Subject: Bench rack for 90 test tubes

Hello,

We supply teaching, hospital and water laboratories. We need a rack that holds 90 test tubes of 13 mm upright on the bench, and that goes with them into water baths, incubators and freezers. We expect to sell 100,000 a year.

The tubes are 12 to 13 mm in outside diameter and 75 or 100 mm long, with round bottoms, open or plugged. Each place must follow the usual standard for 13 x 100 tubes, 13.2 to 14 mm clear. A tube should find its place when dropped in with one hand, and stand within 3 degrees of upright. At least 15 mm of a 75 mm tube must show above the rack, for the fingers.

To suit our customers' shelves and baths, the rack may be at most 280 mm long, 120 mm wide and 70 mm high. Empty, it should weigh no more than 130 g. A full set of tubes weighs about 1.6 kg; please allow for 30 N spread over the places, both standing and when the rack is lifted by its top. A sideways push of 4 N at the top should move it no more than 3 mm, and it should spring back.

It will see -20 °C in freezers and 80 °C in baths with tubes in it, and steam at 121 °C for 30 minutes when it is sterilised. It is wiped with 70% ethanol or dilute bleach. It must drain by itself and have nothing that rusts. Users must be able to tell the front from the back by sight. It should reach them ready to use and not come apart in washing.

The maker is a general labware firm with injection presses, thermoforming and extrusion lines, a machine shop and an assembly room. It buys in sheet-metal and wire work, rubber parts and printing.

Regards,
Purchasing, laboratory consumables

## Design

**What 90 round-bottomed tubes ask for**

Each tube needs something to stop its round end and something to keep it upright. The rack carries 16 N of tubes in use and 30 N at the limit. There are two load cases: standing on the bench, and hanging from the top, where every joint between top and floor is in the load path. Heat, draining and the 130 g limit all point to an open frame in a light material.

**Arranging the places**

At a pitch of 16 mm, six rows of 15 make a rack of 248 x 105 mm. Five rows of 18 would be about 296 mm long, over the 280 mm limit. Nine rows of ten would be about 153 mm wide, over the 120 mm limit. A 17 mm pitch would also fit, but only neighbouring 16 mm caps need it, and these tubes are open or plugged. The 16 mm pitch leaves bars of about 2.4 mm between openings.

The height follows from the fingers. A 75 mm tube sinks 1 mm into its seat, so its end is 4.5 mm above the bench and its top at 79.5 mm. With the rack's top at 62 mm, 17.5 mm shows. At the permitted 70 mm only 9.5 mm would.

**Two guides and a seat**

A single 3 mm grid lets a tube swing on its way down and miss its seat. I use two, with upper faces at 62 and 33.5 mm. Together they hold the end of even a 12 mm tube within about 3 mm of its seat's centre.

- **Openings:** 13.6 mm square at the mouth, with a rounded lead-in of 0.8 mm. One degree of draft over 3 mm leaves 13.5 mm clear. With 0.15 mm of moulding variation on each face, that is 13.2 to 13.8 mm.
- **Seats:** diamonds 7 mm across the flats, which centre the round end and let water out at their corners.
- **Drains:** diamonds of 9 mm between the seats. A solid floor would add 9,900 mm² x 2.5 mm x 0.9 g/cm³ = 22 g and bring the rack to about 134 g, over the limit.

**Three tiers that no simple mould can make at once**

The spaces between the tiers could only be cored from the side, across the 90 pins that form the openings. So the rack is made flat and put together.

| Option | Size and count | Verdict |
|---|---|---|
| Welded wire, 1.5 mm | About 10 m of wire, 139 g; over 300 welds | Over 130 g; thinner wire would pass, but every weld is a place for rust |
| Six flat mouldings | Seven joints, 28 snaps | Too much to align and close |
| One folded moulding | About 435 x 248 mm flat, five hinges, eight snaps | Possible, but with the floor held, some 70% of the blank swings round on thin webs |
| Two folded mouldings | 239 x 248 and 201 x 248 mm flat, four hinges, twelve snaps | Chosen |

The last two are close. Two mouldings need a second mould and four more snaps. In return, more than half of each blank stays still while the rest folds. The floor is 2.5 mm thick for this reason: it weighs about 35 g of the base's 66 g, and at 2 mm it would be only about half.

**Pieces, material and process**

| Piece | Panels | Material | Process | What the process asks |
|---|---|---|---|---|
| Rack base | Middle grid, lower front wall, floor | PP, unfilled | Injection moulded flat, folded | Everything along one pull; 1° draft |
| Rack top | Rear wall, top grid, upper front wall | PP, unfilled | Injection moulded flat, folded | The same; barbs in the plane of the blank, so no slides |

Polypropylene bears 121 °C steam and makes a lasting hinge. High-density polyethylene is too near its melting point at 121 °C. Polycarbonate bears the steam but cracks as a thin hinge. At 100,000 a year, two moulds are well used.

Each tier has its own gate, on a 2.5 mm pip between the tubes. The tiers fill first, then the melt crosses the webs into the walls, which lines up the molecules for bending. No parts are bought in so far.

**Hinges**

Each web is 0.35 mm thick and 192 mm long, on a land of 1.6 mm. Folded to an outer radius of 1.2 mm, its skin stretches 0.175 / 1.025 = 17%. Oriented polypropylene takes that; a filled grade would crack. The panel edges are bevelled, so a slit stays open inside each fold for rinsing.

**Keeping a folded box square**

With hinges and snaps alone, the closed rack is two loose parallelograms. Stops hold the corners:

- Four ribs on the lower front wall press on the floor, and four on the rear wall press on the top grid. They stop a sway to the rear.
- Four ribs at the rear wall's foot stand on the floor's rim, and four collars under the middle grid press on the lower front wall. They stop a sway to the front.

The ribs are 1.8 mm thick and stand between the tubes. At the folds the stops overlap their panels by 0.05 to 0.1 mm as drawn, so the rack closes under a light preload. The upper front fold has no stop, because its legs must swing inward to find their holes.

**Twelve snaps that lock for good**

Each snap is a pair of prongs with square 0.6 mm barbs behind sloped noses. Eight point rearward, four from the middle grid and four from the floor, through holes in the rear wall. The other four point down from the upper front wall's legs into the middle grid.

- **Strain:** a hole squeezes each prong by 0.45 mm. For a rear prong 1 mm thick and 4.55 mm long, that is 1.5 x 1 x 0.45 / 4.55² = 3.3%. The front prongs are 1.5 mm thick and 5.65 mm long, which gives 3.2%. Draft adds a little to both. Seated prongs are no longer squeezed, so they creep little in the autoclave.
- **Lifting:** half of 30 N hangs on the floor's four tabs, 3.8 N each. At a lever of about 4 mm on two prongs 1 x 3 mm, the stress is 3.8 x 4 / 3 = 5 MPa.
- **Room:** the rear barbs lie in recesses, 0.05 mm below the wall's face. Openings beside the middle grid's snaps have 6 mm corners, because 2 mm ones would run into the snaps' slots and holes.

**Feet**

Four cored feet 3 mm high stand at the corners. Six stubs and four lugs under the rear wall end 0.5 mm higher. They prop a loaded floor without making the empty rack rock.

**Closing order**

1. Mould both blanks, flex the hinges warm and cool them flat.
2. Raise the base's front wall and fold the middle grid over the floor.
3. Hold the top over it, fold the rear wall down and press in the eight rear snaps.
4. Lift the top grid's front a little, fold the upper front wall down and press in its four snaps.
5. Pull lightly at each snap and try a tube in the corner places.

**Check against the brief**

| Target | Verdict |
|---|---|
| 90 places, 13.2 to 14 mm clear | Met as drawn: 13.5 mm. Not yet shown as moulded: the assumed variation can bring it down to 13.2, with no margin left, so first mouldings must be measured and the openings enlarged if any falls short |
| Tube finds its place | To be tested; at most about 3 mm off centre at the seat, but a tube let go aslant can land on a bar of the middle grid |
| Within 3° of upright | Met: about 1.5° for a 12 mm tube leaning into a corner of the largest opening |
| 15 mm of a 75 mm tube showing | Met: 17.5 mm |
| 280 x 120 x 70 mm | Met: 248 x 105 x 62 mm |
| 130 g | Met as drawn: 112 g; the changes below may add 18 g at most. The rack displaces 112 / 0.9 = 124 g of water, so about 15 g of stainless steel sinks it; whether the other 3 g cover its fastening is to be checked |
| 30 N, standing and lifted | Not met hot, until the floor is stiffened; to be tested cold, and hot once that is done: snap stress is low, floor sag is the doubt |
| 3 mm at a 4 N push | To be tested, spring-back included, and again after steam, which can relax the stops' preload; a rough estimate is 2 mm |
| -20 °C | To be tested; polypropylene turns brittle to knocks in the cold, so before release an impact-resistant grade must be chosen that also suits the steam and the hinges |
| 80 °C with tubes, 121 °C steam | Not met in an 80 °C bath: a nearly empty rack floats, and a hot, full one sags when lifted. Both heats are to be tested once that is cured; sterilise without load |
| Ethanol and bleach | To be tested on folded hinges |
| Drains by itself | To be tested; the rear recesses may hold a drop |
| Nothing that rusts | Met as drawn: all polypropylene; the stainless steel to be added is to be tested in bleach |
| Front told from back | Met: each place in the top grid's front row has a large corner at the rim |
| Ready to use, stays together | To be tested; the catches are square |

**What must still change**

The model has neither of these changes yet: its floor is not stiffened and it holds no stainless steel.

- With 16 N of tubes I estimate a floor sag of 0.6 mm on the bench and 1.6 mm when carried. A hot, full rack sags more and would need a hand or tray under it, where water drains out at up to 80 °C. Before release the floor must be stiffened to carry 30 N at that heat with the rack lifted by its top.
- Polypropylene floats, so a nearly empty rack must be held down in a bath, and at 80 °C that scalds. Before release it must be weighted to sink by itself, within the 130 g, with stainless steel that also stiffens the floor. Still to be worked out is how the steel is held. It has to run from front to rear, since the floor hangs from those two walls, and the floor must be tied to it along the way: bars that merely lie on the floor would sink the rack but not stiffen it.

**Weak spots I accept**
- The snaps are not made to be reopened for repair.
- The rear snap holes have sharp inside corners, and the 3 mm panels may show sinks beside the hinges.

design.py (build123d, millimetres) builds the pieces and their assembly, and ends with product, the parts list, where each made piece names the folder of its shop programs. Its other words: bodies: what moves as one, the first standing still; joins: how the copies of a body hold; order: each copy with the way it comes from, and how far; set: formed after fitting; carries: the load of its use; yearly: how many are made in a year; spec: the ratings, loads, sizes and flows of such a product.

FILE: design.py
from functools import cache
from math import copysign, pi, radians, tan

from build123d import *



# Tube places. Standard: 13x100 hole, 13.2 to 14 for tubes of 13 x 75 and 13 x 100
COLUMNS, ROWS, PITCH = 15, 6, 16
OPENING, OPENING_R, MOUTH_R = 13.6, 2, 0.8
WIDE_R = 6  # at the grids' four corners, and at one corner of each place in the top grid's front row
SEAT, DRAIN, DIAMOND_R = 7, 9, 1  # diamonds under and between the tubes, across the flats

# Tiers
LENGTH, WIDTH, CORNER_R = 248, 105, 10
HEIGHT, MIDDLE = 62, 33.5  # upper faces of the two grids
WALL = 3  # the walls, both grids and the floor's rim
FLOOR = 2.5
DRAFT, STEEP = 1, 3  # the steeper draft leads a snap in, or lets steel shut on steel
FIELD_LENGTH, FIELD_WIDTH = 238, 92  # the floor's sunken field
RIM_R, EDGE_R = 1.2, 0.5
NOTCH, NOTCH_DEPTH, NOTCH_R = 2, 3, 0.8
FOOT, FOOT_D, FOOT_X, FOOT_Y, FOOT_TAPER = 3, 4.5, 115, 48, 0.2
FOOT_BORE = 2
STUB, STUB_D = 2.5, 2.5  # stubs prop the loaded floor, and are shorter than the feet so that the empty rack doesn't rock
STUBS = [(side * x * PITCH, side * y * PITCH) for side in (-1, 1) for x, y in ((0.5, 1.5), (4, 1), (4, -1))]

# Walls
WALL_LENGTH, POST, INNER_POST = 192, 14, 40.5
OUTER_POST = (WALL_LENGTH - POST) / 2
POSTS = [-OUTER_POST, -INNER_POST, INNER_POST, OUTER_POST]
BARS = [n * PITCH for n in (-5.5, -2.5, 2.5, 5.5)]  # the grid bars behind the posts: ribs and snaps stand here, between the tubes
RAIL, WINDOW_R = 7.5, 2
REAR_RAIL = 10
MARK_D, MARK_OFFSET, MARK_DEPTH = 5, 8.5, 0.1  # ejector marks on the posts
FOLD_MARK_D, FOLD_MARK_X, FOLD_MARK_OFFSET = 6, 67, 2  # three half marks along each fold, kept clear of the web
SEAM, SEAM_OFFSET = 0.4, 4.5

# Living hinges
FOLD_R = 1.2
WEB, ROOT = 0.35, 0.4  # the web, and its rounded run-out into each panel
LAND = pi / 2 * (FOLD_R - WEB / 2)
PLAY = 0.1
GAP = 0.5  # each fold stays open inside, to be rinsed; the upper front one has no stop, so the legs swing in to their holes
SETBACK = WALL + GAP  # from a fold's outer corner to its panels' inner edges

# Stops hold four corners square: the lower front and upper rear ones against a sway to the rear, the other two against one to the front
RIB, RIB_WIDTH, CREST = 9, 1.8, 6.4  # ribs on the posts: length, thickness, and reach behind the wall's outer face
NIP = 0.05  # at a fold, a stop's tip is drawn so far into the panel that it presses on, its root about twice as far: no free play

# Snaps: two barbed prongs through a rectangular hole
REAR_PRONG, FRONT_PRONG, SLIT = 1, 1.5, 1.6  # the front prongs carry the load when the top grid is lifted
BARB, NOSE, NOSE_DROP, LEAD = 0.6, 1.5, 0.8, 0.4  # a square barb behind a nose of 28 degrees, with chamfers at its tip
CLEAR, LATCH = 0.15, 0.05  # room round a tab in its hole, and behind a seated barb
REAR_HOLE, FRONT_HOLE = (2 * (prong + CLEAR) + SLIT for prong in (REAR_PRONG, FRONT_PRONG))
SLOT_DEPTH = 3  # slots that free the rear prongs
RECESS, RECESS_HEIGHT, RECESS_DEPTH = 6, 4.5, 1.6  # the rear barbs and noses lie below the wall's face
FLOOR_SNAPS = [n * PITCH for n in (-4.5, -1.5, 1.5, 4.5)]  # on the floor's rear edge, between the seats and clear of the ribs
LUG = 12  # lugs under the rear wall close the holes for the floor's snaps, and end level with the stubs
PEG, HOLE_R = 1.6, 0.3  # the front prongs' depth, and the corners of their holes
COLLAR, COLLAR_WALL = 2.5, 1  # collars under the middle grid give the front prongs length to bend, and are that fold's stops
PEG_Y = WIDTH / 2 - CREST + PEG / 2

# Each tier is gated on a pip between the tubes: under the middle of a grid, and on the floor's rear rim
PIP_D, GRID_GATE, FLOOR_GATE = 2.5, (PITCH / 2, 0), (PITCH / 2, (FIELD_WIDTH + WIDTH) / 4 - WALL / 2)

# Each panel is built lying on its outer face, z inward, with its folds at y = +-span / 2
LOWER_SPAN, REAR_SPAN, UPPER_SPAN = MIDDLE - FOOT, HEIGHT - FOOT, HEIGHT - MIDDLE
HANGING = (Align.CENTER, Align.CENTER, Align.MAX)


def sides(part):
    """The faces of a flat panel or feature that lie along the mould's pull."""
    return part.faces().filter_by(Plane.XY, reverse=True)


def fold_reliefs(span, folds):
    """The room that lets a panel fold, along its +y (1) and -y (-1) edges."""
    edge = span / 2
    root = (edge - FOLD_R - ROOT, WEB)
    with BuildPart() as relief:
        with BuildSketch(Plane.YZ) as profile:
            Polygon((edge - FOLD_R, 0), (edge + PLAY, 0), (edge + PLAY, WALL), (edge - SETBACK, WALL),
                    root, (edge - FOLD_R, WEB), align=None)
            fillet(profile.vertices().sort_by_distance(root)[0], ROOT)
        extrude(amount=(WALL_LENGTH + NOTCH) / 2, both=True)
    return [relief.part.rotate(Axis.Z, 0 if side > 0 else 180) for side in folds]


def plate(folds, gate):
    """A tier's round-cornered plate, notched at the ends of the walls, with its gate's pip."""
    with BuildPart() as part:
        with BuildSketch(Plane.XY.offset(WALL)):
            RectangleRounded(LENGTH, WIDTH, CORNER_R)
        extrude(amount=-WALL, taper=DRAFT)
        fillet(part.edges().group_by(Axis.Z)[0], RIM_R)
        with BuildSketch():
            with GridLocations(WALL_LENGTH + NOTCH, WIDTH, 2, 2):
                RectangleRounded(NOTCH, 2 * NOTCH_DEPTH, NOTCH_R)
        extrude(amount=WALL, taper=DRAFT, mode=Mode.SUBTRACT)
        add(fold_reliefs(WIDTH, folds), mode=Mode.SUBTRACT)
        with Locations((*gate, CREST)):
            Cone(PIP_D / 2, PIP_D / 2 - FOOT_TAPER, CREST - WALL, align=HANGING)
    return part.part


@cache
def opening(wide):
    """The room of one tube's opening with its rounded mouth; wide lists the corners that have the large radius."""
    with BuildPart() as room:
        with BuildSketch():
            Rectangle(OPENING, OPENING)
        extrude(amount=WALL, taper=DRAFT)
        for x, y in ((1, 1), (-1, 1), (-1, -1), (1, -1)):
            edge = room.edges().sort_by_distance((x * OPENING / 2, y * OPENING / 2, WALL / 2))[0]
            fillet(edge, WIDE_R if (x, y) in wide else OPENING_R)
        Box(PITCH - PLAY, PITCH - PLAY, MOUTH_R, align=HANGING)
        fillet(room.faces().filter_by(Plane.XY).sort_by(Axis.Z)[1].inner_wires()[0].edges(), MOUTH_R)
    return room.part


def openings(top):
    """All the openings of a grid; its front row lies at +y."""
    last_x, last_y = (COLUMNS - 1) * PITCH / 2, (ROWS - 1) * PITCH / 2
    rooms = []
    for place in GridLocations(PITCH, PITCH, COLUMNS, ROWS).local_locations:
        x, y, _ = place.position
        corner = ((copysign(1, x), copysign(1, y)),) if (abs(x), abs(y)) == (last_x, last_y) else ()
        front = ((-1, 1),) if top and y == last_y else ()
        # The middle grid has wide corners beside its snaps too
        snap = tuple((side, copysign(1, y)) for side in (-1, 1) if not top and abs(y) == last_y and x + side * PITCH / 2 in BARS)
        rooms.append(place * opening(corner + front + snap))
    return rooms


def prongs(prong, root, reach):
    """A snap's outline along +y, from root, with its catch faces at reach."""
    inner, outer = SLIT / 2, SLIT / 2 + prong
    with BuildSketch() as snap:
        Polygon((inner, root), (outer, root), (outer, reach), (outer + BARB, reach),
                (outer + BARB - NOSE_DROP, reach + NOSE), (inner, reach + NOSE), align=None)
        mirror(about=Plane.YZ)
    return snap.sketch


def rib(outline):
    """A rib of that outline on a wall's inner face, sloping down from its foot at y = 0."""
    with BuildPart() as part:
        with BuildSketch(Plane.XY.offset(CREST)):
            add(outline)
        extrude(amount=WALL / 2 - CREST)
        draft(sides(part), Plane.XY.offset(CREST), DRAFT)
        split(bisect_by=Plane((0, -RIB, WALL), z_dir=(0, 1, -2)))
    return part.part


def stops(span, side, nip=NIP):
    """The ribs at a wall's +y (1) or -y (-1) edge, which bear on the tier there."""
    with BuildSketch() as outline:
        Rectangle(RIB_WIDTH, RIB, align=(Align.CENTER, Align.MAX))
    return [Rot(0, 0, 0 if side > 0 else 180) * Pos(x, span / 2 - WALL + nip) * rib(outline.sketch) for x in BARS]


def wall(span, rail, marks, folds=(1, -1)):
    """Four posts with a rail along each fold; marks: the y of the ejector marks."""
    sill, head = rail - span / 2, span / 2 - rail if 1 in folds else span
    with BuildPart() as part:
        with BuildSketch():
            Rectangle(WALL_LENGTH, span)
        extrude(amount=WALL)
        draft(sides(part), Plane.XY, -DRAFT)
        with BuildSketch():
            for left, right in zip(POSTS, POSTS[1:]):
                with Locations(((left + right) / 2, (sill + head) / 2)):
                    RectangleRounded(right - left - POST, head - sill, WINDOW_R)
        extrude(amount=WALL, taper=DRAFT, mode=Mode.SUBTRACT)
        fillet([e for e in part.edges().group_by(Axis.Z)[0]
                if abs(e.center().X) < OUTER_POST and abs(e.center().Y) < span / 2 - PLAY], EDGE_R)
        add(fold_reliefs(span, folds), mode=Mode.SUBTRACT)
        with BuildSketch():
            with Locations([(0, side * span / 2) for side in folds]):
                with GridLocations(FOLD_MARK_X, 0, 3, 1):
                    Circle(FOLD_MARK_D / 2)
                Rectangle(LENGTH, 2 * FOLD_MARK_OFFSET, mode=Mode.SUBTRACT)
            with Locations([(x, y) for x in POSTS for y in marks]):
                Circle(MARK_D / 2)
            with Locations([(0, side * (span / 2 - SEAM_OFFSET)) for side in folds]):
                Rectangle(LENGTH, SEAM)
        extrude(amount=MARK_DEPTH, mode=Mode.SUBTRACT)
    return part.part


def rear_room(snaps):
    """The room for the rear wall in a tier's -y edge, which leaves a snap standing at each x of snaps"""
    rear, snap = WALL + PLAY - WIDTH / 2, prongs(REAR_PRONG, 0, PLAY + WALL - RECESS_DEPTH + LATCH)
    with BuildPart() as room:
        with BuildSketch():
            with Locations((0, rear)):
                Rectangle(WALL_LENGTH + NOTCH, 2 * WALL, align=(Align.CENTER, Align.MAX))
            with Locations([(x, rear) for x in snaps]):
                with GridLocations(SLIT + REAR_PRONG, 0, 3, 1):
                    SlotOverall(2 * SLOT_DEPTH, SLIT, rotation=90)
                add(snap, rotation=180, mode=Mode.SUBTRACT)
        extrude(amount=WALL)
        draft(sides(room), Plane.XY.offset(WALL), DRAFT)
    return room.part


def middle_grid():
    rooms = [rear_room(BARS), *openings(top=False)]
    inner, outer = PEG_Y - PEG / 2 - CLEAR - COLLAR_WALL, WIDTH / 2 - WALL + NIP
    with BuildPart() as part:
        add(plate(folds=(1,), gate=GRID_GATE))
        with BuildSketch(Plane.XY.offset(WALL + COLLAR)):  # collars
            with Locations([(x, (inner + outer) / 2) for x in BARS]):
                RectangleRounded(FRONT_HOLE + 2 * COLLAR_WALL, outer - inner, HOLE_R + COLLAR_WALL)
        extrude(amount=-WALL, taper=-DRAFT)
        with BuildSketch(Plane.XY.offset(WALL + COLLAR)):  # holes for the front snaps
            with Locations([(x, PEG_Y) for x in BARS]):
                RectangleRounded(FRONT_HOLE, PEG + 2 * CLEAR, HOLE_R)
        extrude(amount=-WALL - COLLAR, taper=-STEEP, mode=Mode.SUBTRACT)
        add(rooms, mode=Mode.SUBTRACT)
    return part.part


def lower_wall():
    with BuildPart() as part:
        add(wall(LOWER_SPAN, RAIL, marks=[0]))
        add(stops(LOWER_SPAN, 1))
    return part.part


def floor():
    room = rear_room(FLOOR_SNAPS).rotate(Axis.Z, 180)
    with BuildPart() as part:
        add(plate(folds=(-1,), gate=FLOOR_GATE))
        add(room, mode=Mode.SUBTRACT)
        with BuildSketch(Plane.XY.offset(WALL)):
            RectangleRounded(FIELD_LENGTH, FIELD_WIDTH, EDGE_R)
        extrude(amount=FLOOR - WALL, taper=DRAFT, mode=Mode.SUBTRACT)
        with GridLocations(2 * FOOT_X, 2 * FOOT_Y, 2, 2):
            Cone(FOOT_D / 2 - FOOT_TAPER, FOOT_D / 2, FOOT, align=HANGING)
        with Locations(STUBS):
            Cone(STUB_D / 2 - FOOT_TAPER, STUB_D / 2, STUB, align=HANGING)
        soles, tips, underside = part.faces().filter_by(Plane.XY).group_by(Axis.Z)[:3]
        fillet(soles.edges() + tips.edges() + [wire.edge() for wire in underside[0].inner_wires()], EDGE_R)
        with GridLocations(2 * FOOT_X, 2 * FOOT_Y, 2, 2):
            Cone(FOOT_BORE / 2 + FOOT_TAPER, FOOT_BORE / 2, FOOT, align=HANGING, mode=Mode.SUBTRACT)
        with BuildSketch():
            with GridLocations(PITCH, PITCH, COLUMNS, ROWS):
                RectangleRounded(SEAT, SEAT, DIAMOND_R, rotation=45)
            with GridLocations(PITCH, PITCH, COLUMNS - 1, ROWS - 1):
                RectangleRounded(DRAIN, DRAIN, DIAMOND_R, rotation=45)
        extrude(amount=FLOOR, taper=DRAFT, mode=Mode.SUBTRACT)
    return part.part


def rear_wall():
    """It stands with its lower ribs on the floor's rim, and the floor's snaps lie on the sills of their holes."""
    foot, middle = -REAR_SPAN / 2, LOWER_SPAN - (WALL + REAR_SPAN) / 2
    holes = [(x, middle) for x in BARS] + [(x, foot + WALL / 2 + CLEAR - LATCH) for x in FLOOR_SNAPS]
    with BuildPart() as part:
        add(wall(REAR_SPAN, REAR_RAIL, marks=[middle - MARK_OFFSET, middle + MARK_OFFSET], folds=(1,)))
        add(stops(REAR_SPAN, -1, nip=-NIP) + stops(REAR_SPAN, 1))
        with BuildSketch(Plane.XY.offset(WALL)):  # lugs
            with Locations([(x, foot) for x in FLOOR_SNAPS]):
                RectangleRounded(LUG, 2 * STUB, WINDOW_R)
        extrude(amount=-WALL, taper=DRAFT)
        with BuildSketch():  # recesses and holes for the rear snaps
            with Locations(holes):
                RectangleRounded(RECESS, RECESS_HEIGHT, EDGE_R)
        extrude(amount=RECESS_DEPTH, taper=DRAFT, mode=Mode.SUBTRACT)
        with BuildSketch(Plane.XY.offset(RECESS_DEPTH)):
            with Locations(holes):
                Rectangle(REAR_HOLE, WALL + 2 * CLEAR)
        extrude(amount=WALL - RECESS_DEPTH, taper=DRAFT, mode=Mode.SUBTRACT)
    return part.part


def top_grid():
    rooms = openings(top=True)
    with BuildPart() as part:
        add(plate(folds=(1, -1), gate=GRID_GATE))
        add(rooms, mode=Mode.SUBTRACT)
    return part.part


def upper_wall():
    end, snap = UPPER_SPAN / 2 - PLAY, prongs(FRONT_PRONG, -RIB, PLAY + WALL + COLLAR + LATCH)
    with BuildPart() as part:
        add(wall(UPPER_SPAN, RAIL, marks=[end - MARK_OFFSET], folds=(-1,)))
        with Locations([(x, end) for x in BARS]):  # two ribs behind each leg run out as a front snap
            add([rib(prong) for prong in snap.faces()])
        with BuildSketch(Plane.XY.offset(CREST - PEG)):  # the legs' ends, and the room under the prongs
            with Locations((0, end)):
                RectangleRounded(LENGTH, RIB, EDGE_R, align=(Align.CENTER, Align.MIN))
        extrude(amount=PEG - CREST, taper=-STEEP, mode=Mode.SUBTRACT)
        chamfer(part.faces().group_by(Axis.Y)[-1].edges().filter_by(Axis.X), LEAD)
    return part.part


def hinge(folded):
    """The web from a panel's edge at y = 0 to the next panel."""
    outer, inner = WALL_LENGTH / 2, WALL_LENGTH / 2 + WEB * tan(radians(DRAFT))
    with BuildPart() as web:
        with BuildSketch(Plane.XZ):
            Polygon((-outer, 0), (outer, 0), (inner, WEB), (-inner, WEB), align=None)
        if folded:
            revolve(axis=Axis((0, 0, FOLD_R), (1, 0, 0)), revolution_arc=90)
        else:
            extrude(amount=-LAND)
    return web.part


# Each moulding is a chain of three panels, given with their spans
BASE = {middle_grid: WIDTH, lower_wall: LOWER_SPAN, floor: WIDTH}
TOP = {rear_wall: REAR_SPAN, top_grid: WIDTH, upper_wall: UPPER_SPAN}


def places(chain, folded):
    """Where each panel of a chain lies, with the floor or the top grid at the origin."""
    across = Pos(0, FOLD_R, FOLD_R) * Rot(90, 0, 0) if folded else Pos(0, LAND, 0)
    found, edge = {}, Location()
    for panel, span in chain.items():
        half = Pos(0, span / 2 - FOLD_R)
        found[panel] = edge * half
        edge = found[panel] * half * across
    origin = found[floor if floor in chain else top_grid]
    return {panel: origin.inverse() * place for panel, place in found.items()}


def moulding(chain, folded):
    """Three panels on two living hinges: folded, or flat as they are moulded."""
    at = places(chain, folded)
    panels = [at[panel] * panel() for panel in chain]
    webs = [at[panel] * Pos(0, chain[panel] / 2 - FOLD_R) * hinge(folded) for panel in list(chain)[:-1]]
    with BuildPart() as part:
        add(panels + webs)
    return part.part


def make_rack_base(folded=True):
    return moulding(BASE, folded)


def make_rack_top(folded=True):
    return moulding(TOP, folded)


if __name__ == "__main__":
    assembly = Compound(children=[
        Pos(0, 0, FOOT) * make_rack_base(),  # Rack base-1
        Pos(0, 0, HEIGHT) * Rot(180, 0, 0) * make_rack_top(),  # Rack top-1
    ])

TUBE_N, RACK_N = 0.1, 1.1  # weights of a filled plastic 13 x 100 tube and of the empty rack
SINK = 1  # of a tube's round end into its seat
TRAVEL = HEIGHT - FOOT - FLOOR + SINK
PLACE = [0, -PITCH / 2, HEIGHT]
BLUE_PP = {"material": "PP", "finish": "#3c7fd6 plastic"}

product = {
    "name": "Rack for 90 tubes of 13 mm",
    "yearly": 100000,
    "pieces": {"Rack base": {"folder": "rack_base", **BLUE_PP},
               "Rack top": {"folder": "rack_top", **BLUE_PP, "set": True}},
    # Twelve snaps join the two; once shut, the stops hold the rack square and nothing on it moves
    "bodies": {"rack": ["Rack base-1", "Rack top-1"]},
    "joins": [["Rack top-1", "Rack base-1", "snap"]],
    # The middle grid is folded over the floor. The top comes on flat; its rear wall is folded down onto the eight rear snaps,
    # then its front wall, whose legs are pressed into the middle grid
    "order": [{"put": ["Rack base-1"]}, {"put": ["Rack top-1"], "from": [0, 0, 1], "travel": HEIGHT}],
    "carries": [{"on": ["Rack base-1"], "newtons": 30}],  # on the floor; 90 filled glass tubes weigh about 16 N
    "spec": {
        "size": [LENGTH, WIDTH, HEIGHT], "grams": 112,
        "mates": [["Rack top-1", "13x100 hole"], ["Rack base-1", "13x100 hole"]],
        # Baths and spills wet it, not the sample; 121 C is for the autoclave only, and 90 C the limit under load
        "wetted": ["Rack base-1", "Rack top-1"], "meets": ["water", "ethanol", "bleach", "autoclave"], "range_c": [-20, 121],
        "acts": [
            {"act": "tube into hole", "mate": "13x100", "from": TRAVEL, "to": 0, "at": PLACE, "hold": "Rack base-1",
             "by": ["weight"], "curve": [[TRAVEL, -TUBE_N], [0, -TUBE_N]], "source": "worked"},
            {"act": "tube from hole", "mate": "13x100", "from": 0, "to": TRAVEL, "at": PLACE, "hold": "Rack base-1",
             "by": ["weight"], "curve": [[0, TUBE_N], [TRAVEL, TUBE_N]], "source": "worked"},
            {"act": "lift", "mate": "bench", "from": 0, "to": 100, "grip": "Rack top-1", "at": [0, -WIDTH / 2, HEIGHT - RAIL / 2],
             "by": ["weight"], "curve": [[0, RACK_N], [100, RACK_N]], "source": "worked"},
        ],
    },
}
